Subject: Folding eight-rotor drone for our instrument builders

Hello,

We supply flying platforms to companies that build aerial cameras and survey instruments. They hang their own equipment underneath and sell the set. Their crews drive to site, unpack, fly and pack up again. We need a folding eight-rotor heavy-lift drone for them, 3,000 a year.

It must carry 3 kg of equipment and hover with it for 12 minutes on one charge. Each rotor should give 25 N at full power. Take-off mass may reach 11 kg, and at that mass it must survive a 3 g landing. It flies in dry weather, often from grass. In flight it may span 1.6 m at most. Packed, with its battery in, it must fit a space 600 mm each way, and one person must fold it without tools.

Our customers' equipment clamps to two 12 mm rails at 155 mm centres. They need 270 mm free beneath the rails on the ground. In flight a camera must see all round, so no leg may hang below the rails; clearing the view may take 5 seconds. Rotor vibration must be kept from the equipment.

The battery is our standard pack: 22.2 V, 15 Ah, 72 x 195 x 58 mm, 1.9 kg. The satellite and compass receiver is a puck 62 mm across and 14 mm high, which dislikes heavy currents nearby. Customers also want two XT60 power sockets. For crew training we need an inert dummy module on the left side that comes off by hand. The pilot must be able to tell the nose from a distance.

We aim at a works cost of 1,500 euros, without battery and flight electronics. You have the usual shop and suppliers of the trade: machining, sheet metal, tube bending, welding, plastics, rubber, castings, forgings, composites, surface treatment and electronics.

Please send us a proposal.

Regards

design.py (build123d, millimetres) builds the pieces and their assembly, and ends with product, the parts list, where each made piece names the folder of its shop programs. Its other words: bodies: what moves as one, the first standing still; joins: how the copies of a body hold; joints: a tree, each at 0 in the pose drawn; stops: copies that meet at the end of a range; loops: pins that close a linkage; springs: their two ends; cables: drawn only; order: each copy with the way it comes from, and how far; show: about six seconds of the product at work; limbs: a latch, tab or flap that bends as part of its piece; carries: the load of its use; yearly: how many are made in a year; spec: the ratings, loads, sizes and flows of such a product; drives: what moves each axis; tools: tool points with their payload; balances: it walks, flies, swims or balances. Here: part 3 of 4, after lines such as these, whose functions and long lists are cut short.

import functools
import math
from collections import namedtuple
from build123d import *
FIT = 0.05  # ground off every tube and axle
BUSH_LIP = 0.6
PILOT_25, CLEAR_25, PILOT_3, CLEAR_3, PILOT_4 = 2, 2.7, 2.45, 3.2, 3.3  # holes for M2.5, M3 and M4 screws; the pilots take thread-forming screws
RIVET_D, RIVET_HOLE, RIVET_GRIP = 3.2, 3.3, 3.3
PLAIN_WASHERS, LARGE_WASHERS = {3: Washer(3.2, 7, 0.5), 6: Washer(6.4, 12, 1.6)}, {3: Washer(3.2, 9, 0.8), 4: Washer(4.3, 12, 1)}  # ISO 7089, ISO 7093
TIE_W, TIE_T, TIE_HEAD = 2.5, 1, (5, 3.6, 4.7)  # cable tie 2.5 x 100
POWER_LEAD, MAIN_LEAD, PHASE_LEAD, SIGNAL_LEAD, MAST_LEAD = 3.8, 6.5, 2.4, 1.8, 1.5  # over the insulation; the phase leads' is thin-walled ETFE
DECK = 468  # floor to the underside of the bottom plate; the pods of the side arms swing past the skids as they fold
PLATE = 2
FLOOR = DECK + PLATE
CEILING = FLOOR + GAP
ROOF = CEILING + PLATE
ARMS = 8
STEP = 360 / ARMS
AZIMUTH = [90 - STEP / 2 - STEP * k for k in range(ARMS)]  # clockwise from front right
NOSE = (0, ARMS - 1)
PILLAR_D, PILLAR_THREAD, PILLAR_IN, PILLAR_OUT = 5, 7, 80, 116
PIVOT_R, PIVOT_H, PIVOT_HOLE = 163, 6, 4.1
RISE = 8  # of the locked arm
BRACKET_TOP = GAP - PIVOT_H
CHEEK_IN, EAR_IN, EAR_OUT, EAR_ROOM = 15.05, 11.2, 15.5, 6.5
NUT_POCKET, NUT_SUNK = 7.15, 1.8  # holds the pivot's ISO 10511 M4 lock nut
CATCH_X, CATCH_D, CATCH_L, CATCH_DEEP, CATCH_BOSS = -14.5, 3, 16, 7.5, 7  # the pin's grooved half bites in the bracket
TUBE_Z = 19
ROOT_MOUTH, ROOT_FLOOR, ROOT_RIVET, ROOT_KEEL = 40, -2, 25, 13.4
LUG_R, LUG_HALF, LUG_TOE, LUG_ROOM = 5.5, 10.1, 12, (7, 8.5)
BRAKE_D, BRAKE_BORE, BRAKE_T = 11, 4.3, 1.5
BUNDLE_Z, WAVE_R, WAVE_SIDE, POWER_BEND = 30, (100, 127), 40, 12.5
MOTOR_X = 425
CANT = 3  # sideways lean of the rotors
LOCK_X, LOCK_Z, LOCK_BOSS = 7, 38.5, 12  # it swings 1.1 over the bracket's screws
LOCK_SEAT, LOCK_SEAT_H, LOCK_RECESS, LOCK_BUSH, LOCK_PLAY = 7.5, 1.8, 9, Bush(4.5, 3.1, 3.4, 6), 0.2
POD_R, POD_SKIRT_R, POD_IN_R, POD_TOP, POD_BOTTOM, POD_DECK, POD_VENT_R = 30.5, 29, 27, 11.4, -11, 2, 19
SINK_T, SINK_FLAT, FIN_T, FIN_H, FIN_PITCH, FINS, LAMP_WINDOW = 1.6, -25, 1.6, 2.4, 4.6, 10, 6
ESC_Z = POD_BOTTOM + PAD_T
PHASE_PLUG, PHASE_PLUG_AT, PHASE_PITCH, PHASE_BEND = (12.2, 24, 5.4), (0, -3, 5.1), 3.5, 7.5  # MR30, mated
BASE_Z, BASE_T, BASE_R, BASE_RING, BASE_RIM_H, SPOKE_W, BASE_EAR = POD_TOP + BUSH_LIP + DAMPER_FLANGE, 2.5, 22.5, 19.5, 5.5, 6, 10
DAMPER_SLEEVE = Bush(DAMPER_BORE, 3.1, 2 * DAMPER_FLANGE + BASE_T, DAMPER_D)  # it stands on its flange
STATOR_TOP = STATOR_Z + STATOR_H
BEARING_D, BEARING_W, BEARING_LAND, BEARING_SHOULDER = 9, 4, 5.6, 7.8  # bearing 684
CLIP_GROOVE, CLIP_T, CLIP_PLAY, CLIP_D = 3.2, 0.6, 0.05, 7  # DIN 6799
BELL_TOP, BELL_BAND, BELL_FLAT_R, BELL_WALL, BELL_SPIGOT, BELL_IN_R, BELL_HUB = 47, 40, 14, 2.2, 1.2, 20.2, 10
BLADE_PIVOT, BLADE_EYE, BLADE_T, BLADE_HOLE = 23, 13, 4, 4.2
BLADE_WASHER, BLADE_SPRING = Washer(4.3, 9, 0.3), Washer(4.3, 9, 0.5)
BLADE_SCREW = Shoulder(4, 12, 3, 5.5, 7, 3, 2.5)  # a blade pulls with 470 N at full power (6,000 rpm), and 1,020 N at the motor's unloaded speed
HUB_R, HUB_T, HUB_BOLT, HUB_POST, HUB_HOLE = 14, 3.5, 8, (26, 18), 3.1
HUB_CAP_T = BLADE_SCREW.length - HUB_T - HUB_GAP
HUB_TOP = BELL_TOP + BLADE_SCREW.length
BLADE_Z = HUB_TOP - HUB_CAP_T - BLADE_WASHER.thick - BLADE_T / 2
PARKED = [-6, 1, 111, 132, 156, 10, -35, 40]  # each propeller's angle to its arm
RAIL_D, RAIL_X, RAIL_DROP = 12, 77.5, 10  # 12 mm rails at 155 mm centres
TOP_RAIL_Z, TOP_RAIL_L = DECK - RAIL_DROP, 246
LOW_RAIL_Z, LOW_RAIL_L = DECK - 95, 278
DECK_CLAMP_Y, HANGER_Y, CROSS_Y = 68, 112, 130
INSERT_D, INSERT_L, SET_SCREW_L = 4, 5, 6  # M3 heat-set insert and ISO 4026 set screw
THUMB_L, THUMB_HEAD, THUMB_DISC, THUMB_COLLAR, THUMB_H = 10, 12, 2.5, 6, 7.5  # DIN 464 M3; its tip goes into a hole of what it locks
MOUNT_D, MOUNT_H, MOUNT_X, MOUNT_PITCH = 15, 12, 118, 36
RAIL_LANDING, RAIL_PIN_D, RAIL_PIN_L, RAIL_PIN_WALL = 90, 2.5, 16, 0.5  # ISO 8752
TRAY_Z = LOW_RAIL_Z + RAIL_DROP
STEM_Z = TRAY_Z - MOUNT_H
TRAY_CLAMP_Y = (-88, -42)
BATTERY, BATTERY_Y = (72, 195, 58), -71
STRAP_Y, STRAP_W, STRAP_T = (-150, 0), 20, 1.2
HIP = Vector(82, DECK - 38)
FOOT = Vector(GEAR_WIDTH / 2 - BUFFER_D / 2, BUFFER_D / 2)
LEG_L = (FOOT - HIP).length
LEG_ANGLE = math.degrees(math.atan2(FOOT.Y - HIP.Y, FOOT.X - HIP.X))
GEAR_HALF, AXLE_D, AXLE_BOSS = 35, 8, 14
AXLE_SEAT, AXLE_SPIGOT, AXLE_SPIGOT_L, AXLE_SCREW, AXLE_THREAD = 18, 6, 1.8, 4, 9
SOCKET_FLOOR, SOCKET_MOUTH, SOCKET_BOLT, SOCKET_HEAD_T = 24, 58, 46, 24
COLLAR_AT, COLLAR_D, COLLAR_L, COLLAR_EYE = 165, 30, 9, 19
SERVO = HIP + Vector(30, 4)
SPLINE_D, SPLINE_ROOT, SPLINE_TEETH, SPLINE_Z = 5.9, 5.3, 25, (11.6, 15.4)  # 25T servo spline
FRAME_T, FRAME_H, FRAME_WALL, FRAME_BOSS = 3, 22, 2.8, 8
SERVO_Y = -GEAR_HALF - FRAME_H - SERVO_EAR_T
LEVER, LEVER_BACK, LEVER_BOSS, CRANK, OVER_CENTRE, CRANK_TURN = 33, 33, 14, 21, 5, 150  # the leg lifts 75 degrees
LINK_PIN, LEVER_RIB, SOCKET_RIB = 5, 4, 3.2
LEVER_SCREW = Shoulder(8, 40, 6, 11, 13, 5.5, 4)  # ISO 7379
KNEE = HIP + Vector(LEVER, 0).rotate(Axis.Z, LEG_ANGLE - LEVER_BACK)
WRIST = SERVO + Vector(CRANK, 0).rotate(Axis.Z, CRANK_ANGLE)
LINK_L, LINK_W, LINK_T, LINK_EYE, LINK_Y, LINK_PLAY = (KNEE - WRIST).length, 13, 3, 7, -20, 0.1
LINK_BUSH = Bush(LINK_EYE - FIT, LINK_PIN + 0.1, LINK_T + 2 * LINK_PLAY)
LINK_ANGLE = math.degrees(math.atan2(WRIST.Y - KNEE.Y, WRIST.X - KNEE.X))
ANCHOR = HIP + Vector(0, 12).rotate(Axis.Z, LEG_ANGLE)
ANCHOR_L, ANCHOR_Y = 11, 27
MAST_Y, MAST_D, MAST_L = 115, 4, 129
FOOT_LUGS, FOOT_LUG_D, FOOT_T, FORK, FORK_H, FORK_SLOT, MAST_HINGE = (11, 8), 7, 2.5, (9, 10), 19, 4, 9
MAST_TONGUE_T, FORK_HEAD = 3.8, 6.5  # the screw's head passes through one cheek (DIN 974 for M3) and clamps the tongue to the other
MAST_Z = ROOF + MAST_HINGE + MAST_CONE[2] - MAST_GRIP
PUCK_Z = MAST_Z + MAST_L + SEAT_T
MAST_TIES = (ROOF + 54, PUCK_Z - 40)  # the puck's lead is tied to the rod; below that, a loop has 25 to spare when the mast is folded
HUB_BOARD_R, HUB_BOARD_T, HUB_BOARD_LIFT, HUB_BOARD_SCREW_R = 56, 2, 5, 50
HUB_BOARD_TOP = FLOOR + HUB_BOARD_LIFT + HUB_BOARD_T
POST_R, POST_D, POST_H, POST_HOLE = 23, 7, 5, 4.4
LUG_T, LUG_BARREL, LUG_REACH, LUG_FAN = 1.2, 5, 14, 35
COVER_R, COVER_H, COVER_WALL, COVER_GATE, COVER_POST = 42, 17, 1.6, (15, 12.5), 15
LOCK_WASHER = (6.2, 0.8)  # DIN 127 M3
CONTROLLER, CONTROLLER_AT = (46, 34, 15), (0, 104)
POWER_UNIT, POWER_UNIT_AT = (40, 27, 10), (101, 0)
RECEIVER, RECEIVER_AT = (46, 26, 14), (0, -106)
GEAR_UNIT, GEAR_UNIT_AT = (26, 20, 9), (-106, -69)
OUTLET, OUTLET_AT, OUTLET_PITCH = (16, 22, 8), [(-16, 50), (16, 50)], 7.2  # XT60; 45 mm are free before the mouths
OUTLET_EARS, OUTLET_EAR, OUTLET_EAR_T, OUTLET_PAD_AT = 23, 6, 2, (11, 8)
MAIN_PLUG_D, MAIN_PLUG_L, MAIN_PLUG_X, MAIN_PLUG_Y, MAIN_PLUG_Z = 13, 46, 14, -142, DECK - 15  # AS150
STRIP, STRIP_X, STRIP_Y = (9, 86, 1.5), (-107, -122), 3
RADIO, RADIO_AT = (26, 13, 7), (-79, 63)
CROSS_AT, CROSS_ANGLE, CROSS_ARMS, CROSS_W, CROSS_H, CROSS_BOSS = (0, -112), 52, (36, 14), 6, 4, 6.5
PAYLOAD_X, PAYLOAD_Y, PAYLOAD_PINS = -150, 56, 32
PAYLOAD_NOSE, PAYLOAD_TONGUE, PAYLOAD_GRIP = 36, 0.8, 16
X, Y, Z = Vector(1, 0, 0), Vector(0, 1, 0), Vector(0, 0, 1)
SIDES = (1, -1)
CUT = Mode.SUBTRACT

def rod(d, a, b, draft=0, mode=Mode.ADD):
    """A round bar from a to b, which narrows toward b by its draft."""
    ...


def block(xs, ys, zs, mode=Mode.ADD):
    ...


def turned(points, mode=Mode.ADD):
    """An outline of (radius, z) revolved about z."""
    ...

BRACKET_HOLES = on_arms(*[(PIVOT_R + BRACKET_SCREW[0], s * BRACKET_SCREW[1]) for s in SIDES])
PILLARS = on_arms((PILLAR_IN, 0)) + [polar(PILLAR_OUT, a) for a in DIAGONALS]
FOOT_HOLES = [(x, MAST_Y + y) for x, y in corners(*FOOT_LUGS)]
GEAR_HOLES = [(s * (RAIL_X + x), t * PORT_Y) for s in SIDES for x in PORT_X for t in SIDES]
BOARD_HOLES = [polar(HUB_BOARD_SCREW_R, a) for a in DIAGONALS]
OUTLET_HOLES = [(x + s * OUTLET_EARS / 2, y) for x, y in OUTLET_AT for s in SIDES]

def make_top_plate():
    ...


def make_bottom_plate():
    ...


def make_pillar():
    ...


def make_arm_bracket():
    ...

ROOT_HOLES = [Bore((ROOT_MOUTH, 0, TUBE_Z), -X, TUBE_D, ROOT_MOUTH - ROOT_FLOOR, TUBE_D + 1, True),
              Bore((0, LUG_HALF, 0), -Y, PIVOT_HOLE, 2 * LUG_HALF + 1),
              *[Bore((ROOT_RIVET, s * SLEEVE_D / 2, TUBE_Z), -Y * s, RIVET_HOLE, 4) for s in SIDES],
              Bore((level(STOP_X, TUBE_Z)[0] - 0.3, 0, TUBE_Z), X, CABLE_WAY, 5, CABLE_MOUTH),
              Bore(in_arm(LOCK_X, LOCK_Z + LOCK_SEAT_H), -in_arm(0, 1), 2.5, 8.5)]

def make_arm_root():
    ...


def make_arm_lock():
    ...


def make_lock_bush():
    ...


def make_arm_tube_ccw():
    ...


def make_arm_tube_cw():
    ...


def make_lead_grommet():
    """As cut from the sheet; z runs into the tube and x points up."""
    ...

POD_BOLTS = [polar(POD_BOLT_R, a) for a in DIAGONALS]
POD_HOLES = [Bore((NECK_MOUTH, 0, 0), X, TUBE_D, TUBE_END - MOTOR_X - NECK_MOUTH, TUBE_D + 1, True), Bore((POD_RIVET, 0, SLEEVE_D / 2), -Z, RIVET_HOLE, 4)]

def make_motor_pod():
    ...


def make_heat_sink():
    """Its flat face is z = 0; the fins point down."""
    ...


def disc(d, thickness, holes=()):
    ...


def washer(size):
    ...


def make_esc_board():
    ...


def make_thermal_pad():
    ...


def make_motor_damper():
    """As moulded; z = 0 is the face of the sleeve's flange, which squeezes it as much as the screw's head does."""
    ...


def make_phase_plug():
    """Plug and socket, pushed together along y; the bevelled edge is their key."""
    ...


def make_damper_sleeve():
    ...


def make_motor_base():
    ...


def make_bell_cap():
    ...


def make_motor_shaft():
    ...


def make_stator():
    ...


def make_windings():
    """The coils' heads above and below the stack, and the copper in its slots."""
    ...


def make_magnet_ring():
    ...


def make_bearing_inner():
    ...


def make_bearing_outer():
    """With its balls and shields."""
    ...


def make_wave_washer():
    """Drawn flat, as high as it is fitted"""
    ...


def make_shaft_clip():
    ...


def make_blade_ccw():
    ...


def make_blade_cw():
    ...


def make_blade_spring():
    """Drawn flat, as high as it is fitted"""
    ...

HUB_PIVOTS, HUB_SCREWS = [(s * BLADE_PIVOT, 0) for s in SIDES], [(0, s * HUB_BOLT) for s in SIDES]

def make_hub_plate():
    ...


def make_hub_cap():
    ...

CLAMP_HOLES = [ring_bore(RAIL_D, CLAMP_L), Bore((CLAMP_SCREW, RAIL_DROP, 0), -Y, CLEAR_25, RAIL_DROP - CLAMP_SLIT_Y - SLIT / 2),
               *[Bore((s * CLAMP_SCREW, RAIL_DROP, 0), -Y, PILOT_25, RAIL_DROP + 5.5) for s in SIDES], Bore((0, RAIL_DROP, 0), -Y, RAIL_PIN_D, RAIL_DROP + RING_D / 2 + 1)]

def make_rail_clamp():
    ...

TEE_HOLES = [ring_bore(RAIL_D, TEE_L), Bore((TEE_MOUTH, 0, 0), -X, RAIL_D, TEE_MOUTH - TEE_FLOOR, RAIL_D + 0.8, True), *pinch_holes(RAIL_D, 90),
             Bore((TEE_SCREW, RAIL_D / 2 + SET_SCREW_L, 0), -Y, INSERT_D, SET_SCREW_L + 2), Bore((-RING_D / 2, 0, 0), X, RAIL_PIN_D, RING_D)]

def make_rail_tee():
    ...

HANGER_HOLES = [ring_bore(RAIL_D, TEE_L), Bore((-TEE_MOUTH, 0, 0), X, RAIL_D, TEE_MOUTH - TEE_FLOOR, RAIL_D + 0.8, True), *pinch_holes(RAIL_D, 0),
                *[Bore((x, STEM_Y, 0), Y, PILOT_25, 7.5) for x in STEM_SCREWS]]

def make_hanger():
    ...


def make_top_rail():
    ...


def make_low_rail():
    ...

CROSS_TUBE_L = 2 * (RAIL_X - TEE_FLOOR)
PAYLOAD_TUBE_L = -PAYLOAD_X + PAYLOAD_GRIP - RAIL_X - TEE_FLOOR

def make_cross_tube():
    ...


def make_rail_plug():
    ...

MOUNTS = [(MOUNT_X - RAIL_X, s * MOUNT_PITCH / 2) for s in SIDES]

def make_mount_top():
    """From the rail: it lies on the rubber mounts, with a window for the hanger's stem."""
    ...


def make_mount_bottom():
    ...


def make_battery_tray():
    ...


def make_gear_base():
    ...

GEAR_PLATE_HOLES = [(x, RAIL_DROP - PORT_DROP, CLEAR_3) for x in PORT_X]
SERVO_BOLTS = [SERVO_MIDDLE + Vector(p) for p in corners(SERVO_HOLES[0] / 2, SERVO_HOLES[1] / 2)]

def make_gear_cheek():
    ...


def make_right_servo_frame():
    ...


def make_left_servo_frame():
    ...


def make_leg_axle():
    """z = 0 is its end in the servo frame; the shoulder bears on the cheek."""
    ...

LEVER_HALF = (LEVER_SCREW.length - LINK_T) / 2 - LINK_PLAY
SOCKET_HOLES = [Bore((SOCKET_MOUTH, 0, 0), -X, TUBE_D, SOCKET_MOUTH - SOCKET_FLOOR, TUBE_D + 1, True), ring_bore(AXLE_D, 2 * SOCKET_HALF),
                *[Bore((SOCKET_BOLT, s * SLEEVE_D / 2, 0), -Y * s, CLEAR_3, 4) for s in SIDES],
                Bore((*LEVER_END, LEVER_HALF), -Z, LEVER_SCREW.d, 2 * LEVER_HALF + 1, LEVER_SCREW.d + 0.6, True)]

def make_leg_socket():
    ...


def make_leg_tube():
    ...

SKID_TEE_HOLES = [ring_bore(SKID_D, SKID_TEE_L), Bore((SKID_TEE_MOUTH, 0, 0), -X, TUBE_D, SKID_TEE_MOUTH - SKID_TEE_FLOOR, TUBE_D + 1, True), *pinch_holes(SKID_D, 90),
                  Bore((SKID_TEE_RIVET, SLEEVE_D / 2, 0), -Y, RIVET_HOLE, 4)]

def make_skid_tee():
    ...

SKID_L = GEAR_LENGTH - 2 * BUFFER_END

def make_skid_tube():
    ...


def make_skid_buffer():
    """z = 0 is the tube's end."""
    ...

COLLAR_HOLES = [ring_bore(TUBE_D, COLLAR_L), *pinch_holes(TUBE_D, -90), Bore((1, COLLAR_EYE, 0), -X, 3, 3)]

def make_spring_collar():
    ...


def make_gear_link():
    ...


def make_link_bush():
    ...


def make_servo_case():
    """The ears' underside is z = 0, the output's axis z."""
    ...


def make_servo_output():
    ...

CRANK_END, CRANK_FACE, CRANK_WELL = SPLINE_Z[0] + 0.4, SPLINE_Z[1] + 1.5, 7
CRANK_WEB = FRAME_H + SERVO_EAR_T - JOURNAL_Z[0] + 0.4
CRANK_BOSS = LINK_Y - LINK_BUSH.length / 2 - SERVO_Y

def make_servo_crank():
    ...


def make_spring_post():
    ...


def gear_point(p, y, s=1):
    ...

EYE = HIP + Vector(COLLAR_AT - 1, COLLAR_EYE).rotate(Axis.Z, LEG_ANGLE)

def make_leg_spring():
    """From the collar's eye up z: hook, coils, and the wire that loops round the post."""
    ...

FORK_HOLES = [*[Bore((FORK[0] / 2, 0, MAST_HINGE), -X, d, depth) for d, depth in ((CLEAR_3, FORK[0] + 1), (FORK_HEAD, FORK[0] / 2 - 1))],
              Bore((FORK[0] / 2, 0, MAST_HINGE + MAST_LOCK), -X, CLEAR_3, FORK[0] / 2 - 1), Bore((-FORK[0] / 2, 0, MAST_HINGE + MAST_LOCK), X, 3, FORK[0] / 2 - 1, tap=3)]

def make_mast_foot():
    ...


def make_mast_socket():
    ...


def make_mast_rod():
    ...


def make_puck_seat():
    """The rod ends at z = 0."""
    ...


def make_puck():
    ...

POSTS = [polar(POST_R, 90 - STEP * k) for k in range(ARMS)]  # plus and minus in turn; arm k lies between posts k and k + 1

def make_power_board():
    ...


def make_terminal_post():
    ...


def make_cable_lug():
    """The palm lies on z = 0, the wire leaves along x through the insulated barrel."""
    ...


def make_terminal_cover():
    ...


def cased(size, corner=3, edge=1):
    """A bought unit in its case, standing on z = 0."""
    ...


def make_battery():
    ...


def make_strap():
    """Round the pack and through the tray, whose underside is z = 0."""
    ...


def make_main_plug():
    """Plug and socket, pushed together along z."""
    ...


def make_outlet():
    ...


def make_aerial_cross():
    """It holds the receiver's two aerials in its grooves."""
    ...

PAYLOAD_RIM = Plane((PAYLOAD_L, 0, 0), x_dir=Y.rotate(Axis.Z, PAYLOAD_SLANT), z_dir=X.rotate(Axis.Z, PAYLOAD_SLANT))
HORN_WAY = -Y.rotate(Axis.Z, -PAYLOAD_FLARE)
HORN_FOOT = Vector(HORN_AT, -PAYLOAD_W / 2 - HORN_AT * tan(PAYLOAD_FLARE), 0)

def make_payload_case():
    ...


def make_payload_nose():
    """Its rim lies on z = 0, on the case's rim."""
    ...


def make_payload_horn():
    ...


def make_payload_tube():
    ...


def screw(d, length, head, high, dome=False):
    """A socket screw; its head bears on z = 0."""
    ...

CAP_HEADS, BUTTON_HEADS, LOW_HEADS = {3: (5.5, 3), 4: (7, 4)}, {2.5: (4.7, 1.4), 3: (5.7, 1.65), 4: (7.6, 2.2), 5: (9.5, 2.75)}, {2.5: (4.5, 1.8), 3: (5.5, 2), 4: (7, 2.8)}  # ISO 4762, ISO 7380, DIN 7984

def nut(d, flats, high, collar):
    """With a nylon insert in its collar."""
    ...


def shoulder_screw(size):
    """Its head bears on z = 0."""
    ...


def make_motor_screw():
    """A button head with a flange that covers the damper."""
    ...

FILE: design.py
def make_thumb_screw():
    """Its collar bears on z = 0."""
    neck = THUMB_H - THUMB_DISC
    with BuildPart() as piece:
        turned([(0, -THUMB_L), (1.2, -THUMB_L), (1.5, 0.3 - THUMB_L), (1.5, 0), (THUMB_COLLAR / 2, 0), (THUMB_COLLAR / 2, neck), (THUMB_HEAD / 2, neck), (THUMB_HEAD / 2, THUMB_H), (0, THUMB_H)])
        with Locations(Z * (neck + THUMB_DISC / 2)):
            with PolarLocations(THUMB_HEAD / 2, 24):
                Cylinder(0.35, THUMB_DISC, mode=CUT)
    return piece.part


def make_set_screw():
    """Its top is z = 0."""
    with BuildPart() as piece:
        turned([(0, -SET_SCREW_L), (1.15, -SET_SCREW_L), (1.5, 0.35 - SET_SCREW_L), (1.5, 0), (0, 0)])
        with BuildSketch():
            RegularPolygon(0.75, 6, major_radius=False)
        extrude(amount=-2.3, mode=CUT)
    return piece.part


def make_insert():
    with BuildPart() as insert:
        turned([(1.5, -INSERT_L), (INSERT_D / 2, -INSERT_L), (INSERT_D / 2, 0), (1.5, 0)])
    return insert.part


def make_rivet():
    """A blind rivet as set."""
    r, back = RIVET_D / 2, -RIVET_GRIP
    with BuildPart() as rivet:
        turned([(1, 1.3), (2.2, 1.05), (3.35, 0.45), (3.35, 0), (r, 0), (r, back), (2.3, back - 0.5), (2.3, back - 1.5), (1.7, back - RIVET_D), (0, back - RIVET_D), (0, 0.4), (1, 0.4)])
    return rivet.part


def make_rail_pin():
    """A slotted spring pin as fitted; its top is z = 0."""
    with BuildPart() as pin:
        rod(RAIL_PIN_D, (0, 0, 0), -Z * RAIL_PIN_L)
        chamfer(pin.edges().filter_by(GeomType.CIRCLE), 0.25)
        rod(RAIL_PIN_D - 2 * RAIL_PIN_WALL, (0, 0, 0), -Z * RAIL_PIN_L, mode=CUT)
        block((0, RAIL_PIN_D), (-0.15, 0.15), (0, -RAIL_PIN_L), CUT)
    return pin.part


def cable_tie(length, width):
    """Drawn tight round a bundle of that size, which runs along z; the tail is cut off at the head."""
    with BuildPart() as tie:
        with BuildSketch():
            SlotOverall(length + 2 * TIE_T, width + 2 * TIE_T)
            SlotOverall(length, width, mode=CUT)
        extrude(amount=TIE_W / 2, both=True)
        with Locations((0, (width + TIE_T + TIE_HEAD[1]) / 2)):
            Box(*TIE_HEAD)
            Box(2 * TIE_T, TIE_HEAD[1], TIE_W + 0.6, mode=CUT)
            Box(TIE_T, TIE_HEAD[1], TIE_W)
    return tie.part


def make_rubber_mount():
    r = MOUNT_D / 2
    with BuildPart() as mount:
        with BuildSketch(Plane.XZ):
            with BuildLine():
                Polyline((r - 2, 0), (0, 0), (0, MOUNT_H), (r - 2, MOUNT_H))
                ThreePointArc((r - 2, MOUNT_H), (r, MOUNT_H / 2), (r - 2, 0))
            make_face()
        revolve(axis=Axis.Z)
        for z, way in ((0, Z), (MOUNT_H, -Z)):
            rod(3, Z * z, Z * z + way * 5, mode=CUT)
    return mount.part


# ---------------------------------------------------------------- places
def at(point, z=Z, x=None):
    return Plane(Vector(point), x_dir=x, z_dir=z).location


def spot(place, *point):
    return (place * Pos(*point)).position


def way(place, *direction):
    return spot(place, *direction) - place.position


def across(s, point, y=0, angle=0):
    """For a piece drawn outward (x) and up (y), on the right (s = 1) or left side."""
    return at(gear_point(point, y, s), -Y * s, X * s) * Rot(0, 0, angle)


def in_hole(place, hole, lift=0):
    """A screw or rivet at a hole's mouth."""
    return place * at(Vector(hole.at) - hole.along * lift, -hole.along)


def up(points, z):
    return [Pos(x, y, z) for x, y in points]


def down(points, z):
    return [Pos(x, y, z) * Rot(180, 0, 0) for x, y in points]


EVERY = range(ARMS)
PLAIN = [k for k in EVERY if k not in NOSE]
HAND = [1 - 2 * (k % 2) for k in EVERY]  # 1 turns anticlockwise
SPOKES = [Rot(0, 0, a) * Pos(0, 0, FLOOR) for a in AZIMUTH]
HINGES = [p * Pos(PIVOT_R, 0, PIVOT_H) for p in SPOKES]
ROOTS = [p * Rot(0, -RISE, 0) for p in HINGES]
LOCKS = [p * Pos(LOCK_X, 0, LOCK_Z) for p in HINGES]
PODS = [ROOTS[k] * Pos(MOTOR_X, 0, TUBE_Z) * Rot(HAND[k] * CANT, 0, 0) for k in EVERY]
ROTORS = [PODS[k] * Rot(0, 0, PARKED[k]) for k in EVERY]
BLADES = [[p * Rot(0, 0, a) * Pos(BLADE_PIVOT, 0, BLADE_Z) for a in (0, 180)] for p in ROTORS]
DAMPER_FOOT = POD_TOP + BUSH_LIP
DAMPER_TOP = DAMPER_FOOT + DAMPER_SLEEVE.length
BEARING_Z = (BASE_Z, STATOR_TOP - BEARING_W)

TOP_RAIL, LOW_RAIL = Vector(RAIL_X, TOP_RAIL_Z), Vector(RAIL_X, LOW_RAIL_Z)
FOUR = [(s, t) for s in SIDES for t in SIDES]  # side, end
DECK_CLAMPS = [across(s, TOP_RAIL, t * DECK_CLAMP_Y) for s, t in FOUR]
MOUNT_CLAMPS = [across(s, LOW_RAIL, t * HANGER_Y) for s, t in FOUR]
TRAY_CLAMPS = [across(s, LOW_RAIL, y) for s in SIDES for y in TRAY_CLAMP_Y]
CLAMPS = DECK_CLAMPS + MOUNT_CLAMPS + TRAY_CLAMPS
HANGERS = [across(s, TOP_RAIL, t * HANGER_Y) for s, t in FOUR]
MOUNT_PLATES = [Pos(s * RAIL_X, t * HANGER_Y) * Rot(0, 0, 90 - 90 * s) for s, t in FOUR]
CROSS_TEES = [across(s, LOW_RAIL, t * CROSS_Y, 180) for s, t in FOUR]
PAYLOAD_TEES = [across(-1, LOW_RAIL, PAYLOAD_Y + t * PAYLOAD_PINS / 2) * Rot(180, 0, 0) for t in SIDES]  # their screws point down, where a hand reaches them

# the clamps' pins stand upright and the tees' lie level; their slots face across the rail, in line with the load
RAIL_PINS = [*[p * at(Y * RAIL_PIN_L / 2, Y, X) for p in MOUNT_CLAMPS], *[p * at(-X * (RAIL_PIN_L / 2 + 0.5), -X, Y) for p in CROSS_TEES]]
MOUNT_ENDS = [p * q for ends in (down(MOUNTS, STEM_Z - PLATE), up(MOUNTS, TRAY_Z + PLATE)) for p in MOUNT_PLATES for q in ends]
AXLE_ENDS = [at(gear_point(HIP, t * (GEAR_HALF + (PLATE if t > 0 else AXLE_SEAT)), s), Y * t) for s, t in FOUR]
KNEE_ENDS = [at(gear_point(KNEE, LEVER_HALF - LEVER_SCREW.length, s), -Y) for s in SIDES]
BASES = [across(s, TOP_RAIL) for s in SIDES]
LEGS = [across(s, HIP, 0, LEG_ANGLE) for s in SIDES]
SKID_TEES = [p * Pos(LEG_L, 0, 0) * Rot(0, 180, 0) for p in LEGS]  # the pinch lug points outward and up, clear of the ground
COLLARS = [p * Pos(COLLAR_AT, 0, 0) * Rot(0, 90, 0) for p in LEGS]
SERVOS = [at(gear_point(SERVO, SERVO_Y, s), Y, -X * s) for s in SIDES]
CRANKS = [at(gear_point(SERVO, SERVO_Y, s), Y, gear_point(WRIST - SERVO, 0, s)) for s in SIDES]
SPRING_ENDS = [(gear_point(EYE, 0, s), gear_point(ANCHOR, ANCHOR_Y, s)) for s in SIDES]
SPRINGS = [at(a, b - a, (b - a).cross(Y)) for a, b in SPRING_ENDS]
MAST = Pos(0, MAST_Y, ROOF)
PAYLOAD = Pos(PAYLOAD_X, PAYLOAD_Y, LOW_RAIL_Z) * Rot(0, 0, 180)
LUG_Z = HUB_BOARD_TOP + POST_H + LUG_T
# two lugs back to back on each post: the lower serves the arm clockwise of it, the upper the other
LUGS = [Pos(*POSTS[k], LUG_Z) * Rot(0, 0, 90 - STEP * k - t * LUG_FAN) * Rot(90 + 90 * t, 0, 0) for k in EVERY for t in SIDES]
THUMB_SCREWS = [*[in_hole(p, TEE_HOLES[4]) for p in PAYLOAD_TEES], in_hole(MAST, FORK_HOLES[2])]
MAIN_PLUGS = [at((s * MAIN_PLUG_X, MAIN_PLUG_Y, MAIN_PLUG_Z), -Y) for s in (-1, 1)]

if __name__ == "__main__":
    bracket, root, lock, pod, sink, damper = make_arm_bracket(), make_arm_root(), make_arm_lock(), make_motor_pod(), make_heat_sink(), make_motor_damper()
    tube_ccw, tube_cw, blade_ccw, blade_cw, hub_plate, hub_cap = make_arm_tube_ccw(), make_arm_tube_cw(), make_blade_ccw(), make_blade_cw(), make_hub_plate(), make_hub_cap()
    base, bell, shaft, stator, windings, magnets = make_motor_base(), make_bell_cap(), make_motor_shaft(), make_stator(), make_windings(), make_magnet_ring()
    inner, outer, clip, esc, pad, rivet, pillar = make_bearing_inner(), make_bearing_outer(), make_shaft_clip(), make_esc_board(), make_thermal_pad(), make_rivet(), make_pillar()
    clamp, tee, hanger, plug, mount, mount_top, mount_bottom = make_rail_clamp(), make_rail_tee(), make_hanger(), make_rail_plug(), make_rubber_mount(), make_mount_top(), make_mount_bottom()
    top_rail, low_rail, cross_tube, payload_tube, strap, main_plug, outlet = make_top_rail(), make_low_rail(), make_cross_tube(), make_payload_tube(), make_strap(), make_main_plug(), make_outlet()
    gear_base, gear_cheek, axle, socket, leg_tube = make_gear_base(), make_gear_cheek(), make_leg_axle(), make_leg_socket(), make_leg_tube()
    skid_tee, skid, buffer, collar, link, spring, post = make_skid_tee(), make_skid_tube(), make_skid_buffer(), make_spring_collar(), make_gear_link(), make_leg_spring(), make_spring_post()
    servo, output, crank, terminal, lug, strip = make_servo_case(), make_servo_output(), make_servo_crank(), make_terminal_post(), make_cable_lug(), cased(STRIP, 1.5, 0.5)
    lock_bush, damper_sleeve, link_bush, insert, set_screw = make_lock_bush(), make_damper_sleeve(), make_link_bush(), make_insert(), make_set_screw()
    low_25 = {length: screw(2.5, length, *LOW_HEADS[2.5]) for length in (8, 10, 16)}
    low_3 = {length: screw(3, length, *LOW_HEADS[3]) for length in (8, 10)}
    servo_screw, motor_screw, thumb_screw, blade_screw, lever_pin = screw(4, 12, *LOW_HEADS[4]), make_motor_screw(), make_thumb_screw(), shoulder_screw(BLADE_SCREW), shoulder_screw(LEVER_SCREW)
    button_3 = {length: screw(3, length, *BUTTON_HEADS[3], True) for length in (6, 8, 14, 35)}
    cap_3, mast_screw, pivot_screw = screw(3, 20, *CAP_HEADS[3]), screw(3, 12, *CAP_HEADS[3]), screw(4, 35, *CAP_HEADS[4])
    button_25, axle_screw, crank_pin = (screw(d, 8, *BUTTON_HEADS[d], True) for d in (2.5, AXLE_SCREW, LINK_PIN))
    lock_nut_25, lock_nut_3, lock_nut_4, lock_washer = nut(2.5, 5, 2, 0.75), nut(3, 5.5, 2.4, 1.6), nut(4, 7, 3.2, 1.8), disc(*LOCK_WASHER, [(0, 0, 3.1)])
    blade_washer, blade_spring, catch, sleeve = washer(BLADE_WASHER), make_blade_spring(), disc(CATCH_D, CATCH_L), disc(6, HUB_BOARD_LIFT, [(0, 0, CLEAR_3)])
    brake, wave, phase_plug, lock_nut_6 = disc(BRAKE_D, BRAKE_T, [(0, 0, BRAKE_BORE)]), make_wave_washer(), make_phase_plug(), nut(6, 10, 5.2, 1.8)
    plain_washer, large_washer = ({d: washer(size) for d, size in sizes.items()} for sizes in (PLAIN_WASHERS, LARGE_WASHERS))
    grommet, rail_pin, lead_tie, mast_tie = make_lead_grommet(), make_rail_pin(), cable_tie(17, PILLAR_D + POWER_LEAD), cable_tie(MAST_D - 2 * FIT + MAST_LEAD, MAST_D - 2 * FIT)
    assembly = Compound(children=[
        # centre frame
        Pos(0, 0, DECK + PLATE / 2) * make_bottom_plate(),  # Bottom plate-1
        Pos(0, 0, CEILING + PLATE / 2) * make_top_plate(),  # Top plate-1
        *[p * bracket for p in HINGES],  # Arm bracket
        *[p * button_25 for p in down(BRACKET_HOLES, DECK) + up(BRACKET_HOLES, ROOF)],  # Bracket screw
        *[p * Pos(CATCH_X, 0, BRACKET_TOP - CATCH_DEEP) * catch for p in HINGES],  # Catch pin
        *[p * pillar for p in up(PILLARS, FLOOR)],  # Pillar
        *[p * button_25 for p in down(PILLARS, DECK) + up(PILLARS, ROOF)],  # Pillar screw
        *[p * at(Y * EAR_OUT, Y) * pivot_screw for p in HINGES],  # Pivot screw
        *[p * at(-Y * (EAR_OUT - NUT_SUNK), -Y, X) * lock_nut_4 for p in HINGES],  # Pivot nut
        # arms
        *[ROOTS[k] * root for k in PLAIN],  # Arm root
        *[ROOTS[k] * root for k in NOSE],  # Nose arm root
        *[p * at(Y * s * (LUG_HALF - 0.15), Y * s) * brake for p in ROOTS for s in SIDES],  # Friction washer
        *[p * lock for p in LOCKS],  # Arm lock
        *[p * Pos(0, 0, LOCK_SEAT_H) * lock_bush for p in LOCKS],  # Lock bush
        *[p * Pos(0, 0, LOCK_SEAT_H + LOCK_BUSH.length + BUSH_LIP) * low_3[10] for p in LOCKS],  # Lock screw
        *[p * Pos(ROOT_FLOOR, 0, TUBE_Z) * tube_ccw for p in ROOTS[0::2]],  # Arm tube CCW
        *[p * Pos(ROOT_FLOOR, 0, TUBE_Z) * tube_cw for p in ROOTS[1::2]],  # Arm tube CW
        *[p * at((ROOT_FLOOR, 0, TUBE_Z), X, Z) * grommet for p in ROOTS],  # Lead grommet
        *[p * at((PILLAR_IN, POWER_LEAD / 2, BUNDLE_Z), X + Z, X - Z) * lead_tie for p in SPOKES],  # Lead tie
        *[in_hole(p, hole) * rivet for p in ROOTS for hole in ROOT_HOLES[2:4]],  # Root rivet
        *[PODS[k] * pod for k in PLAIN],  # Motor pod
        *[PODS[k] * pod for k in NOSE],  # Nose motor pod
        *[in_hole(p, POD_HOLES[1]) * rivet for p in PODS],  # Pod rivet
        *[p * Pos(0, 0, POD_BOTTOM) * sink for p in PODS],  # Heat sink
        *[p * Pos(0, 0, POD_BOTTOM) * pad for p in PODS],  # Thermal pad
        *[p * Pos(0, 0, ESC_Z) * esc for p in PODS],  # Speed controller board
        *[p * Pos(PHASE_PLUG_AT) * phase_plug for p in PODS],  # Phase plug
        *[p * q * low_3[8] for p in PODS for q in down(POD_BOLTS, POD_BOTTOM - SINK_T)],  # Sink screw
        *[p * q * damper for p in PODS for q in up(POD_BOLTS, DAMPER_FOOT)],  # Motor damper
        *[p * q * damper_sleeve for p in PODS for q in down(POD_BOLTS, DAMPER_TOP)],  # Damper sleeve
        *[p * q * motor_screw for p in PODS for q in up(POD_BOLTS, DAMPER_TOP)],  # Motor screw
        # motors
        *[p * base for p in PODS],  # Motor base
        *[p * stator for p in PODS],  # Stator
        *[p * windings for p in PODS],  # Windings
        *[p * Pos(0, 0, z) * outer for p in PODS for z in BEARING_Z],  # Bearing outer ring
        *[p * Pos(0, 0, z) * inner for p in PODS for z in BEARING_Z],  # Bearing inner ring
        *[p * shaft for p in ROTORS],  # Motor shaft
        *[p * Pos(0, 0, BASE_Z - CLIP_T) * clip for p in PODS],  # Shaft clip
        *[p * Pos(0, 0, STATOR_TOP) * wave for p in PODS],  # Wave washer
        *[p * bell for p in ROTORS],  # Bell cap
        *[p * magnets for p in ROTORS],  # Magnet ring
        # propellers
        *[p * Pos(0, 0, BELL_TOP) * hub_plate for p in ROTORS],  # Hub plate
        *[ROTORS[k] * Pos(0, 0, HUB_TOP - HUB_CAP_T) * hub_cap for k in PLAIN],  # Hub cap
        *[ROTORS[k] * Pos(0, 0, HUB_TOP - HUB_CAP_T) * hub_cap for k in NOSE],  # Nose hub cap
        *[p * q * cap_3 for p in ROTORS for q in up(HUB_SCREWS, HUB_TOP)],  # Hub screw
        *[p * blade_ccw for pair in BLADES[0::2] for p in pair],  # Blade CCW
        *[p * blade_cw for pair in BLADES[1::2] for p in pair],  # Blade CW
        *[p * Pos(0, 0, z) * blade_washer for pair in BLADES for z in (-BLADE_T / 2 - BLADE_WASHER.thick, BLADE_T / 2) for p in pair],  # Blade washer
        *[p * q * blade_spring for p in ROTORS for q in up(HUB_PIVOTS, BELL_TOP + HUB_T)],  # Blade spring washer
        *[p * q * blade_screw for p in ROTORS for q in up(HUB_PIVOTS, HUB_TOP)],  # Blade screw
        *[p * q * plain_washer[3] for p in ROTORS for q in down(HUB_PIVOTS, BELL_TOP)],  # Blade nut washer
        *[p * q * lock_nut_3 for p in ROTORS for q in down(HUB_PIVOTS, BELL_TOP - PLAIN_WASHERS[3].thick)],  # Blade nut
        # rails, hangers and tray
        *[at((s * RAIL_X, -TOP_RAIL_L / 2, TOP_RAIL_Z), Z, Y) * top_rail for s in SIDES],  # Top rail
        *[at((s * RAIL_X, -LOW_RAIL_L / 2, LOW_RAIL_Z), Z, Y) * low_rail for s in SIDES],  # Payload rail
        *[at((s * RAIL_X, t * length / 2, z), Y * t) * plug for length, z in ((TOP_RAIL_L, TOP_RAIL_Z), (LOW_RAIL_L, LOW_RAIL_Z)) for s, t in FOUR],  # Rail plug
        *[p * clamp for p in CLAMPS],  # Rail clamp
        *[in_hole(p, CLAMP_HOLES[2], PLATE) * low_25[16] for p in CLAMPS],  # Clamp screw
        *[in_hole(p, CLAMP_HOLES[3], PLATE) * low_25[8] for p in CLAMPS],  # Clamp fixing screw
        *[p * hanger for p in HANGERS],  # Hanger
        *[p * tee for p in CROSS_TEES + PAYLOAD_TEES],  # Rail tee
        *[Pos(-CROSS_TUBE_L / 2, t * y, z) * cross_tube for y, z in ((HANGER_Y, TOP_RAIL_Z), (CROSS_Y, LOW_RAIL_Z)) for t in SIDES],  # Cross tube
        *[in_hole(p, HANGER_HOLES[2]) * low_25[10] for p in HANGERS],  # Hanger screw
        *[in_hole(p, TEE_HOLES[2]) * low_25[10] for p in CROSS_TEES + PAYLOAD_TEES],  # Tee screw
        *[in_hole(p, TEE_HOLES[4]) * insert for p in CROSS_TEES + PAYLOAD_TEES],  # Tee insert
        *[in_hole(p, TEE_HOLES[4], -FIT / 2) * set_screw for p in CROSS_TEES],  # Set screw
        *[p * rail_pin for p in RAIL_PINS],  # Rail pin
        *[p * thumb_screw for p in THUMB_SCREWS],  # Thumb screw
        *[p * Pos(0, 0, STEM_Z - PLATE / 2) * mount_bottom for p in MOUNT_PLATES],  # Damper bottom plate
        *[p * Pos(0, 0, TRAY_Z + PLATE / 2) * mount_top for p in MOUNT_PLATES],  # Damper top plate
        *[in_hole(p, hole, PLATE) * low_25[8] for p in HANGERS for hole in HANGER_HOLES[4:]],  # Stem screw
        *[p * q * mount for p in MOUNT_PLATES for q in up(MOUNTS, STEM_Z)],  # Rubber mount
        *[p * large_washer[3] for p in MOUNT_ENDS],  # Mount washer
        *[p * Pos(0, 0, LARGE_WASHERS[3].thick) * button_3[6] for p in MOUNT_ENDS],  # Mount screw
        Pos(0, 0, TRAY_Z + PLATE / 2) * make_battery_tray(),  # Battery tray-1
        Pos(0, BATTERY_Y, TRAY_Z + PLATE) * make_battery(),  # Battery-1
        *[Pos(0, y, TRAY_Z) * strap for y in STRAP_Y],  # Battery strap
        # landing gear
        *[p * gear_base for p in BASES],  # Gear base
        *[p * button_3[8] for p in up(GEAR_HOLES, FLOOR)],  # Gear base screw
        *[across(s, TOP_RAIL, GEAR_HALF + PLATE / 2) * gear_cheek for s in SIDES],  # Gear cheek
        across(1, TOP_RAIL, -GEAR_HALF) * make_right_servo_frame(),  # Right servo frame-1
        across(-1, TOP_RAIL, -GEAR_HALF) * make_left_servo_frame(),  # Left servo frame-1
        *[at((s * (RAIL_X + x), t * (GEAR_HALF + (PLATE if t > 0 else FRAME_T)), TOP_RAIL_Z + z), Y * t) * button_3[8] for s, t in FOUR for x, z, _ in GEAR_PLATE_HOLES],  # Cheek screw
        *[at(gear_point(HIP, -GEAR_HALF - AXLE_SEAT, s), Y) * axle for s in SIDES],  # Leg axle
        *[p * large_washer[AXLE_SCREW] for p in AXLE_ENDS],  # Axle washer
        *[p * Pos(0, 0, LARGE_WASHERS[AXLE_SCREW].thick) * axle_screw for p in AXLE_ENDS],  # Axle screw
        *[p * socket for p in LEGS],  # Leg socket
        *[p * Pos(SOCKET_FLOOR, 0, 0) * leg_tube for p in LEGS],  # Leg tube
        *[in_hole(p, SOCKET_HOLES[2]) * button_3[35] for p in LEGS],  # Leg screw
        *[in_hole(p, SOCKET_HOLES[3]) * lock_nut_3 for p in LEGS],  # Leg nut
        *[p * collar for p in COLLARS],  # Spring collar
        *[in_hole(p, COLLAR_HOLES[1]) * low_25[10] for p in COLLARS],  # Collar screw
        *[p * skid_tee for p in SKID_TEES],  # Skid tee
        *[in_hole(p, SKID_TEE_HOLES[4]) * rivet for p in SKID_TEES],  # Leg rivet
        *[in_hole(p, SKID_TEE_HOLES[2]) * low_25[10] for p in SKID_TEES],  # Skid screw
        *[at(gear_point(FOOT, -SKID_L / 2, s), Z, Y) * skid for s in SIDES],  # Skid tube
        *[at(gear_point(FOOT, t * SKID_L / 2, s), Y * t) * buffer for s, t in FOUR],  # Skid buffer
        *[p * servo for p in SERVOS],  # Servo
        *[p * output for p in CRANKS],  # Servo output
        *[p * crank for p in CRANKS],  # Servo crank
        *[p * Pos(0, 0, CRANK_FACE) * button_3[6] for p in CRANKS],  # Crank screw
        *[at(gear_point(p, SERVO_Y, s), -Y) * servo_screw for s in SIDES for p in SERVO_BOLTS],  # Servo screw
        *[across(s, KNEE, LINK_Y, LINK_ANGLE) * link for s in SIDES],  # Gear link
        *[at(gear_point(WRIST, LINK_Y - LINK_BUSH.length / 2, s), Y) * link_bush for s in SIDES],  # Link bush
        *[at(gear_point(WRIST, LINK_Y + LINK_BUSH.length / 2, s), Y) * crank_pin for s in SIDES],  # Crank pin
        *[at(gear_point(KNEE, LEVER_HALF, s), Y) * lever_pin for s in SIDES],  # Lever pin
        *[p * plain_washer[6] for p in KNEE_ENDS],  # Lever washer
        *[p * Pos(0, 0, PLAIN_WASHERS[6].thick) * lock_nut_6 for p in KNEE_ENDS],  # Lever nut
        *[at(gear_point(ANCHOR, GEAR_HALF, s), -Y) * post for s in SIDES],  # Spring post
        *[at(gear_point(ANCHOR, GEAR_HALF + PLATE, s), Y) * button_3[6] for s in SIDES],  # Post screw
        *[p * spring for p in SPRINGS],  # Leg spring
        # mast
        MAST * make_mast_foot(),  # Mast foot-1
        *[p * low_25[8] for p in up(FOOT_HOLES, ROOF + FOOT_T)],  # Foot screw
        *[p * lock_nut_25 for p in down(FOOT_HOLES, CEILING)],  # Foot nut
        MAST * Pos(0, 0, MAST_HINGE) * make_mast_socket(),  # Mast socket-1
        MAST * at((MAST_TONGUE_T - FORK_SLOT / 2, 0, MAST_HINGE), X) * mast_screw,  # Mast screw-1
        MAST * at((-FORK[0] / 2, 0, MAST_HINGE), -X) * lock_nut_3,  # Mast nut-1
        Pos(0, MAST_Y, MAST_Z) * make_mast_rod(),  # Mast rod-1
        *[Pos(0, MAST_Y - MAST_LEAD / 2, z) * Rot(0, 0, 90) * mast_tie for z in MAST_TIES],  # Mast tie
        Pos(0, MAST_Y, MAST_Z + MAST_L) * make_puck_seat(),  # Puck seat-1
        Pos(0, MAST_Y, PUCK_Z) * make_puck(),  # Satellite receiver-1
        # electrics
        Pos(0, 0, FLOOR + HUB_BOARD_LIFT) * make_power_board(),  # Distribution board-1
        *[p * sleeve for p in up(BOARD_HOLES, FLOOR)],  # Board spacer
        *[p * button_3[14] for p in up(BOARD_HOLES, HUB_BOARD_TOP)],  # Board screw
        *[p * lock_nut_3 for p in down(BOARD_HOLES, DECK)],  # Board nut
        *[p * terminal for p in up(POSTS, HUB_BOARD_TOP)],  # Terminal post
        *[p * lug for p in LUGS],  # Cable lug
        *[p * lock_washer for p in up(POSTS, LUG_Z + LUG_T)],  # Terminal washer
        *[p * button_3[8] for p in up(POSTS, LUG_Z + LUG_T + LOCK_WASHER[1])],  # Terminal screw
        Pos(0, 0, HUB_BOARD_TOP) * disc(6, COVER_POST, [(0, 0, 3)]),  # Cover post-1
        Pos(0, 0, HUB_BOARD_TOP) * make_terminal_cover(),  # Terminal cover-1
        Pos(0, 0, HUB_BOARD_TOP - HUB_BOARD_T) * Rot(180, 0, 0) * button_3[8],  # Cover post screw-1
        Pos(0, 0, HUB_BOARD_TOP + COVER_H) * button_3[8],  # Cover screw-1
        Pos(*CONTROLLER_AT, FLOOR) * cased(CONTROLLER),  # Flight controller-1
        Pos(*POWER_UNIT_AT, FLOOR) * cased(POWER_UNIT),  # Power unit-1
        Pos(*RECEIVER_AT, FLOOR) * cased(RECEIVER),  # Radio receiver-1
        Pos(*GEAR_UNIT_AT, DECK) * Rot(180, 0, 0) * cased(GEAR_UNIT),  # Gear controller-1
        *[p * outlet for p in down(OUTLET_AT, DECK)],  # Accessory socket
        *[p * button_25 for p in up(OUTLET_HOLES, FLOOR)],  # Socket screw
        *[p * lock_nut_25 for p in down(OUTLET_HOLES, DECK - OUTLET_EAR_T)],  # Socket nut
        MAIN_PLUGS[0] * main_plug,  # Plus plug-1
        MAIN_PLUGS[1] * main_plug,  # Minus plug-1
        Pos(*RADIO_AT, ROOF) * Rot(0, 0, STEP) * cased(RADIO, 2),  # Telemetry radio-1
        *[Pos(x, STRIP_Y, ROOF) * strip for x in STRIP_X],  # Strip aerial
        Pos(*CROSS_AT, ROOF) * make_aerial_cross(),  # Aerial cross-1
        Pos(*CROSS_AT, CEILING) * Rot(180, 0, 0) * low_25[8],  # Cross screw-1
        # payload
        PAYLOAD * make_payload_case(),  # Payload case-1
        PAYLOAD * PAYLOAD_RIM.location * make_payload_nose(),  # Payload nose-1
        PAYLOAD * at(HORN_FOOT, HORN_WAY) * make_payload_horn(),  # Payload horn-1
        *[PAYLOAD * Pos(PAYLOAD_GRIP - PAYLOAD_TUBE_L, t * PAYLOAD_PINS / 2, 0) * payload_tube for t in SIDES],  # Payload tube
    ])


# ---------------------------------------------------------------- product
def some(name, *numbers):
    return [f"{name}-{n}" for n in numbers]


def run(name, first, last):
    return some(name, *range(first, last + 1))


def of(name, k, each=1):
    """The copies that belong to arm or side k."""
    return run(name, k * each + 1, (k + 1) * each)


def one(name, k):
    return f"{name}-{k + 1}"


def coloured(name, k):
    return one("Nose " + name.lower(), NOSE.index(k)) if k in NOSE else one(name, PLAIN.index(k))


def handed(name, k, each=1):
    return of(name + (" CCW" if HAND[k] > 0 else " CW"), k // 2, each)


def put(copies, source=None, travel=20, **more):
    return {"put": [copies] if isinstance(copies, str) else copies, **({"from": source, "travel": travel} if source else {}), **more}


def group(name, *steps):
    return {"group": name, "steps": list(steps)}


def made(folder, material, finish):
    return {"folder": folder, "material": material, "finish": finish}


def bought(name, material, finish, grams, **more):
    return {"bought": name, "material": material, "finish": finish, "grams": grams, **more}


def thread(d, start, end, male=False, forming=False):
    return {"male": male, "d": d, "pitch": {2.5: 0.45, 3: 0.5, 4: 0.7, 5: 0.8, 6: 1}[d] * (-1 if forming else 1), "from": start, "to": end}


def forming(d, length, finish="blackened steel", head="low-head"):
    return bought(f"thread-forming {head} socket screw M{d}x{length}", "steel", finish, round(0.0052 * d * d * (length + 2.2 * d), 2), threads=[thread(d, (0, 0, 0), (0, 0, -length), True, True)])


def shouldered(size, grade, material, finish, grams):
    return bought(f"shoulder screw {size.d} x {size.length}, M{size.thread}, {grade}", material, finish, grams,
                  threads=[thread(size.thread, (0, 0, -size.length), (0, 0, -size.length - size.threaded), True)])


def large(d, grams):
    return bought(f"large or penny washer ISO7093 M{d}, {LARGE_WASHERS[d].d} x {LARGE_WASHERS[d].thick}, zinc steel", "mild steel", "zinc steel", grams)


def standard(name, finish="blackened steel"):
    return {"bought": name, "finish": finish}


LAMINATE, NYLON, ALLOY, DIE_ALLOY = "phenolic laminate", "PA6-GF30", "aluminium 6061-T6", "aluminium A380"
STAINLESS, HARD_ALLOY, CRANK_STEEL = "stainless steel 303", "aluminium 7075-T6", "alloy steel 42CrMo4"
CARBON, STRONG_NYLON = "carbon fibre epoxy", "PA66+PA6I/X-GF50"

WEAVE, BLACK, RED, BLADE_GREY, PEACH = "#2b2f45 plastic", "#1d1e2a plastic", "#d8203c plastic", "#2a2c48 plastic", "#e89a78 plastic"
ANODISED = "black anodised"
MOTOR_SET = "frameless brushless outrunner motor set 4114, 400 KV, 22.2 V, 500 W: wound stator and magnet ring"
SERVO_UNIT = "hobby servo standard 60 g, digital, metal gears, 180 deg, 2 N m, 6.8 V, 25T spline"
RIVET = bought("blind rivet 3.2 x 6, dome, aluminium, grip 1.5 to 3.5", "aluminium AlMg3.5", "aluminium", 0.3, set=True)
TIE = bought("cable tie 2.5 x 100, nylon, 80 N", "pa66", BLACK, 0.3, flexible=True)
MAIN_PLUG = "anti-spark plug and socket AS150, 7 mm, 150 A, 200 A peak"

pieces = {
    "Bottom plate": made("bottom_plate", CARBON, WEAVE),
    "Top plate": made("top_plate", LAMINATE, WEAVE),
    "Arm bracket": made("arm_bracket", NYLON, BLACK),
    "Pillar": made("pillar", ALLOY, ANODISED),
    "Arm root": made("arm_root", NYLON, BLACK),
    "Nose arm root": made("arm_root", NYLON, RED),
    "Arm lock": made("arm_lock", NYLON, RED),
    "Lock bush": made("lock_bush", STAINLESS, "stainless steel"),
    "Arm tube CCW": made("arm_tube_ccw", CARBON, WEAVE),
    "Arm tube CW": made("arm_tube_cw", CARBON, WEAVE),
    "Lead grommet": made("lead_grommet", "rubber EPDM", "black rubber"),
    "Motor pod": made("motor_pod", NYLON, BLACK),
    "Nose motor pod": made("motor_pod", NYLON, RED),
    "Heat sink": made("heat_sink", DIE_ALLOY, "aluminium"),
    "Speed controller board": made("esc_board", "FR4", "green"),
    "Motor damper": made("motor_damper", "silicone", "black rubber"),
    "Damper sleeve": made("damper_sleeve", STAINLESS, "stainless steel"),
    "Motor base": made("motor_base", DIE_ALLOY, "black paint"),
    "Motor shaft": made("motor_shaft", "stainless steel 420", "stainless steel"),
    "Bell cap": made("bell_cap", DIE_ALLOY, "black paint"),
    "Hub plate": made("hub_plate", NYLON, BLACK),
    "Hub cap": made("hub_cap", NYLON, BLADE_GREY),
    "Nose hub cap": made("hub_cap", NYLON, RED),
    "Blade CCW": made("blade_ccw", NYLON, BLADE_GREY),
    "Blade CW": made("blade_cw", NYLON, BLADE_GREY),
    "Top rail": made("top_rail", ALLOY, ANODISED),
    "Payload rail": made("low_rail", ALLOY, ANODISED),
    "Cross tube": made("cross_tube", ALLOY, ANODISED),
    "Rail plug": made("rail_plug", "rubber EPDM", "black rubber"),
    "Rail clamp": made("rail_clamp", NYLON, BLACK),
    "Rail tee": made("rail_tee", NYLON, BLACK),
    "Hanger": made("hanger", NYLON, BLACK),
    "Damper bottom plate": made("mount_bottom", HARD_ALLOY, ANODISED),
    "Damper top plate": made("mount_top", HARD_ALLOY, ANODISED),
    "Battery tray": made("battery_tray", LAMINATE, WEAVE),
    "Gear base": made("gear_base", ALLOY, ANODISED),
    "Gear cheek": made("gear_cheek", ALLOY, ANODISED),
    "Right servo frame": made("right_servo_frame", STRONG_NYLON, BLACK),
    "Left servo frame": made("left_servo_frame", STRONG_NYLON, BLACK),
    "Leg axle": made("leg_axle", HARD_ALLOY, ANODISED),
    "Leg socket": made("leg_socket", STRONG_NYLON, BLACK),
    "Leg tube": made("leg_tube", CARBON, WEAVE),
    "Spring collar": made("spring_collar", NYLON, BLACK),
    "Skid tee": made("skid_tee", NYLON, BLACK),
    "Skid tube": made("skid_tube", CARBON, WEAVE),
    "Skid buffer": made("skid_buffer", "rubber EPDM", "black rubber"),
    "Servo crank": {**made("servo_crank", CRANK_STEEL, "blackened steel"), "threads": [thread(LINK_PIN, (CRANK, 0, CRANK_BOSS), (CRANK, 0, CRANK_WEB))]},
    "Gear link": made("gear_link", ALLOY, ANODISED),
    "Link bush": made("link_bush", STAINLESS, "stainless steel"),
    "Mast foot": made("mast_foot", ALLOY, "red anodised"),
    "Mast socket": made("mast_socket", NYLON, RED),
    "Mast rod": made("mast_rod", HARD_ALLOY, ANODISED),
    "Puck seat": made("puck_seat", NYLON, BLACK),
    "Distribution board": made("power_board", "FR4", "green"),
    "Terminal cover": made("terminal_cover", "PC-ABS V0", BLACK),
    "Aerial cross": made("aerial_cross", "ASA", "#c8e664 plastic"),
    "Payload case": made("payload_case", "ASA", "#1428c8 plastic"),
    "Payload nose": made("payload_nose", "ASA", PEACH),
    "Payload horn": made("payload_horn", "ASA", PEACH),
    "Payload tube": made("payload_tube", ALLOY, ANODISED),
    "Stator": bought(MOTOR_SET, "laminated silicon steel", "steel", 58),
    "Windings": bought(MOTOR_SET, "copper", "copper", 32),
    "Magnet ring": bought(MOTOR_SET, "steel ring with neodymium magnets", "#26283a paint", 34),
    "Bearing outer ring": standard("BEARING 684", "steel"),
    "Bearing inner ring": standard("BEARING 684", "steel"),
    "Shaft clip": standard("DIN6799 3.2"),
    "Thermal pad": bought("adhesive thermal pad 50 x 0.5, 3 W/mK", "silicone", "grey rubber", 2),
    "Blade washer": bought("plastic washer M4, 4.3 x 9 x 0.3, thin, nylon", "nylon", "white plastic", 0.02),
    "Blade spring washer": bought("curved spring washer M4, 4.3 x 9 x 0.25, free height 0.8, 25 N at 0.5", "spring steel", "zinc steel", 0.1),
    "Blade nut washer": standard("ISO7089 M3", "stainless steel"),
    "Lever washer": standard("ISO7089 M6", "stainless steel"),
    "Axle washer": large(AXLE_SCREW, 0.77),
    "Mount washer": large(3, 0.35),
    "Rail pin": bought("slotted spring pin ISO 8752 2.5 x 16, heavy duty, 4.38 kN", "spring steel", "oiled spring steel", 0.37, flexible=True),
    "Lead tie": TIE, "Mast tie": TIE,
    "Friction washer": bought("self-adhesive rubber washer M4, 4.3 x 11 x 1.5, EPDM 40 Shore A", "rubber EPDM", "black rubber", 0.15),
    "Wave washer": bought("wave spring washer for bearing preload, 4.1 x 5.6 x 0.1, free height 0.9, 6 N at 0.5", "spring steel", "blackened steel", 0.01),
    "Phase plug": bought("keyed three-pole motor plug and socket MR30, 30 A", "brass in nylon", "#e8c020 plastic", 3),  # they pull apart; drawn mated as one piece
    "Catch pin": bought("grooved pin 3 x 16, half-length taper grooves, ISO 8745", "stainless steel", "stainless steel", 0.9),  # its grooves stand 0.1 proud; drawn plain
    "Root rivet": RIVET, "Pod rivet": RIVET, "Leg rivet": RIVET,
    "Pivot screw": standard("ISO4762 M4x35", "stainless steel"),
    "Pivot nut": standard("ISO10511 M4", "stainless steel"),
    # every screw that goes into a metal thread, the terminals' apart, is set with medium thread lock; no join says so
    "Hub screw": standard("ISO4762 M3x20", "stainless steel"),
    "Blade screw": shouldered(BLADE_SCREW, "A2-70", "stainless steel", "stainless steel", 2.2),
    "Lever pin": shouldered(LEVER_SCREW, "12.9", "steel", "blackened steel", 23),
    "Lever nut": standard("ISO7040 M6", "stainless steel"),
    "Axle screw": standard(f"ISO7380 M{AXLE_SCREW}x8"),
    "Thumb screw": bought("knurled thumb screw M3 x 10, with collar, head 12 x 7.5, DIN 464", "steel", "blackened steel", 3.8, threads=[thread(3, (0, 0, 0), (0, 0, -THUMB_L), True)]),
    "Mast screw": standard("ISO4762 M3x12"),
    **{name: standard("ISO7380 M2.5x8") for name in ("Pillar screw", "Socket screw")},
    "Mount screw": standard("ISO7380 M3x6", "stainless steel"),
    "Crank pin": standard("ISO7380 M5x8"),
    **{name: standard(f"ISO7380 M3x{length}") for name, length in {
        "Gear base screw": 8, "Cheek screw": 8, "Leg screw": 35, "Crank screw": 6, "Post screw": 6, "Board screw": 14, "Terminal screw": 8, "Cover post screw": 8, "Cover screw": 8}.items()},
    **{name: forming(2.5, length) for name, length in {
        "Clamp screw": 16, "Clamp fixing screw": 8, "Hanger screw": 10, "Tee screw": 10, "Stem screw": 8, "Collar screw": 10, "Skid screw": 10, "Cross screw": 8}.items()},
    "Bracket screw": forming(2.5, 8, head="button-head"),
    "Lock screw": forming(3, 10),
    "Sink screw": forming(3, 8, "stainless steel"),
    "Motor screw": forming(3, 12, "stainless steel", "flanged button-head"),
    "Servo screw": forming(4, 12),
    "Foot screw": bought("low-head socket screw DIN 7984 M2.5x8", "steel", "blackened steel", 0.44, threads=[thread(2.5, (0, 0, 0), (0, 0, -8), True)]),
    "Tee insert": standard(f"INSERT M3x{INSERT_L}", "brass"),
    "Set screw": standard(f"ISO4026 M3x{SET_SCREW_L}"),
    **{name: standard("ISO10511 M3", "stainless steel") for name in ("Blade nut", "Leg nut", "Mast nut", "Board nut")},
    **{name: standard("ISO10511 M2.5", "stainless steel") for name in ("Foot nut", "Socket nut")},
    "Terminal washer": bought("spring lock washer M3, DIN 127 B, 3.1 x 6.2 x 0.8", "spring steel", "zinc steel", 0.14),
    "Rubber mount": bought("rubber buffer mount 15 x 12 M3, barrel, two tapped steel inserts", "rubber", "black rubber", 3.5,
                           threads=[thread(3, (0, 0, 0), (0, 0, 5)), thread(3, (0, 0, MOUNT_H), (0, 0, MOUNT_H - 5))]),
    "Servo": bought(SERVO_UNIT, "aluminium", "aluminium", 57),
    "Servo output": bought(SERVO_UNIT, "steel", "steel", 1.2, threads=[thread(3, (0, 0, SPLINE_Z[1]), (0, 0, SPLINE_Z[1] - 6.5))]),
    "Spring post": bought("grooved spring post 6 x 11, M3", "stainless steel", "stainless steel", 1.8, threads=[thread(3, (0, 0, 0), (0, 0, 5.5))]),
    "Leg spring": bought("extension spring 0.7 x 6.5, free length 58.5, fitted 70, with wire rope and loop", "stainless spring steel", "stainless steel", 4.5),
    "Battery": bought("lithium polymer battery pack 6S 22.2 V 15 Ah 15C, with protection board, 250 A fuse, balance lead and thermistor", "lithium polymer", "#2c3560 plastic", 1900),
    "Battery strap": bought("hook-and-loop battery strap 20 x 350", "fabric", "black fabric", 7, flexible=True),
    "Plus plug": bought(MAIN_PLUG, "brass in nylon", RED, 16),  # plug and socket pull apart; drawn mated as one piece
    "Minus plug": bought(MAIN_PLUG, "brass in nylon", BLACK, 16),
    "Accessory socket": bought("XT60 socket with two screw ears, 30 A", "brass in nylon", "#e8c020 plastic", 5),
    "Board spacer": bought("nylon spacer sleeve 3.2 x 6 x 5", "nylon", BLACK, 0.12),
    "Cover post": bought("nylon standoff M3 x 15, female-female", "nylon", BLACK, 0.3, threads=[thread(3, (0, 0, 0), (0, 0, COVER_POST))]),
    "Terminal post": bought("solder-in screw terminal M3, 7 x 5, 70 A", "brass, tinned", "tin", 1.4, threads=[thread(3, (0, 0, POST_H), (0, 0, -1.4))]),
    "Cable lug": bought("insulated ring terminal 2.5 mm2, M3", "copper, tinned", "tin", 0.9),
    "Flight controller": bought("multirotor flight controller 5 V 3 W, with gyroscopes, accelerometers and barometer, 8 motor outputs", "aluminium case", "dark grey paint", 75),
    "Power unit": bought("power unit 22.2 V to 5 V 3 A, with voltage sensing", "plastic case", BLACK, 28),
    "Radio receiver": bought("radio receiver 2.4 GHz, 16 channels, 5 V 0.5 W", "plastic case", BLACK, 17),
    "Gear controller": bought("landing gear controller 22.2 V to 6.8 V 6 A, two servo outputs, calibration button", "plastic case", BLACK, 18),
    "Satellite receiver": bought("satellite receiver and compass puck 62 x 14, 5 V 0.5 W", "plastic case", "white plastic", 45),
    "Telemetry radio": bought("telemetry radio 5 V 0.5 W", "plastic case", "white plastic", 8),
    "Strip aerial": bought("adhesive strip aerial 86 x 9", "plastic", "white plastic", 2),
}

bodies, joins, joints, stops, loops, limbs, drives, springs, cables, arm_steps, propeller_steps = {"frame": []}, [], [], [], [], [], [], [], [], [], []


def hinge(name, on, moves, place, axis, **more):
    joints.append({"name": name, "type": "hinge", "on": on, "moves": moves, "at": place.position, "axis": way(place, *axis), **more})


def packed(k):
    """The rotor across its arm and both blades turned in along it."""
    return {f"rotor {k + 1}": 90 - PARKED[k], f"blade {k + 1}a": 90, f"blade {k + 1}b": -90}


PAYLOAD_OUT, OVER_PAYLOAD = 480, 6  # that arm folds only with the payload off
THUMB_PITCH = 0.5
THUMB_OUT = 360 * THUMB_L / THUMB_PITCH  # the turns that take a thumb screw out
PAYLOAD_UNLOCKED = {"payload screw 1": THUMB_OUT, "payload screw 2": THUMB_OUT}
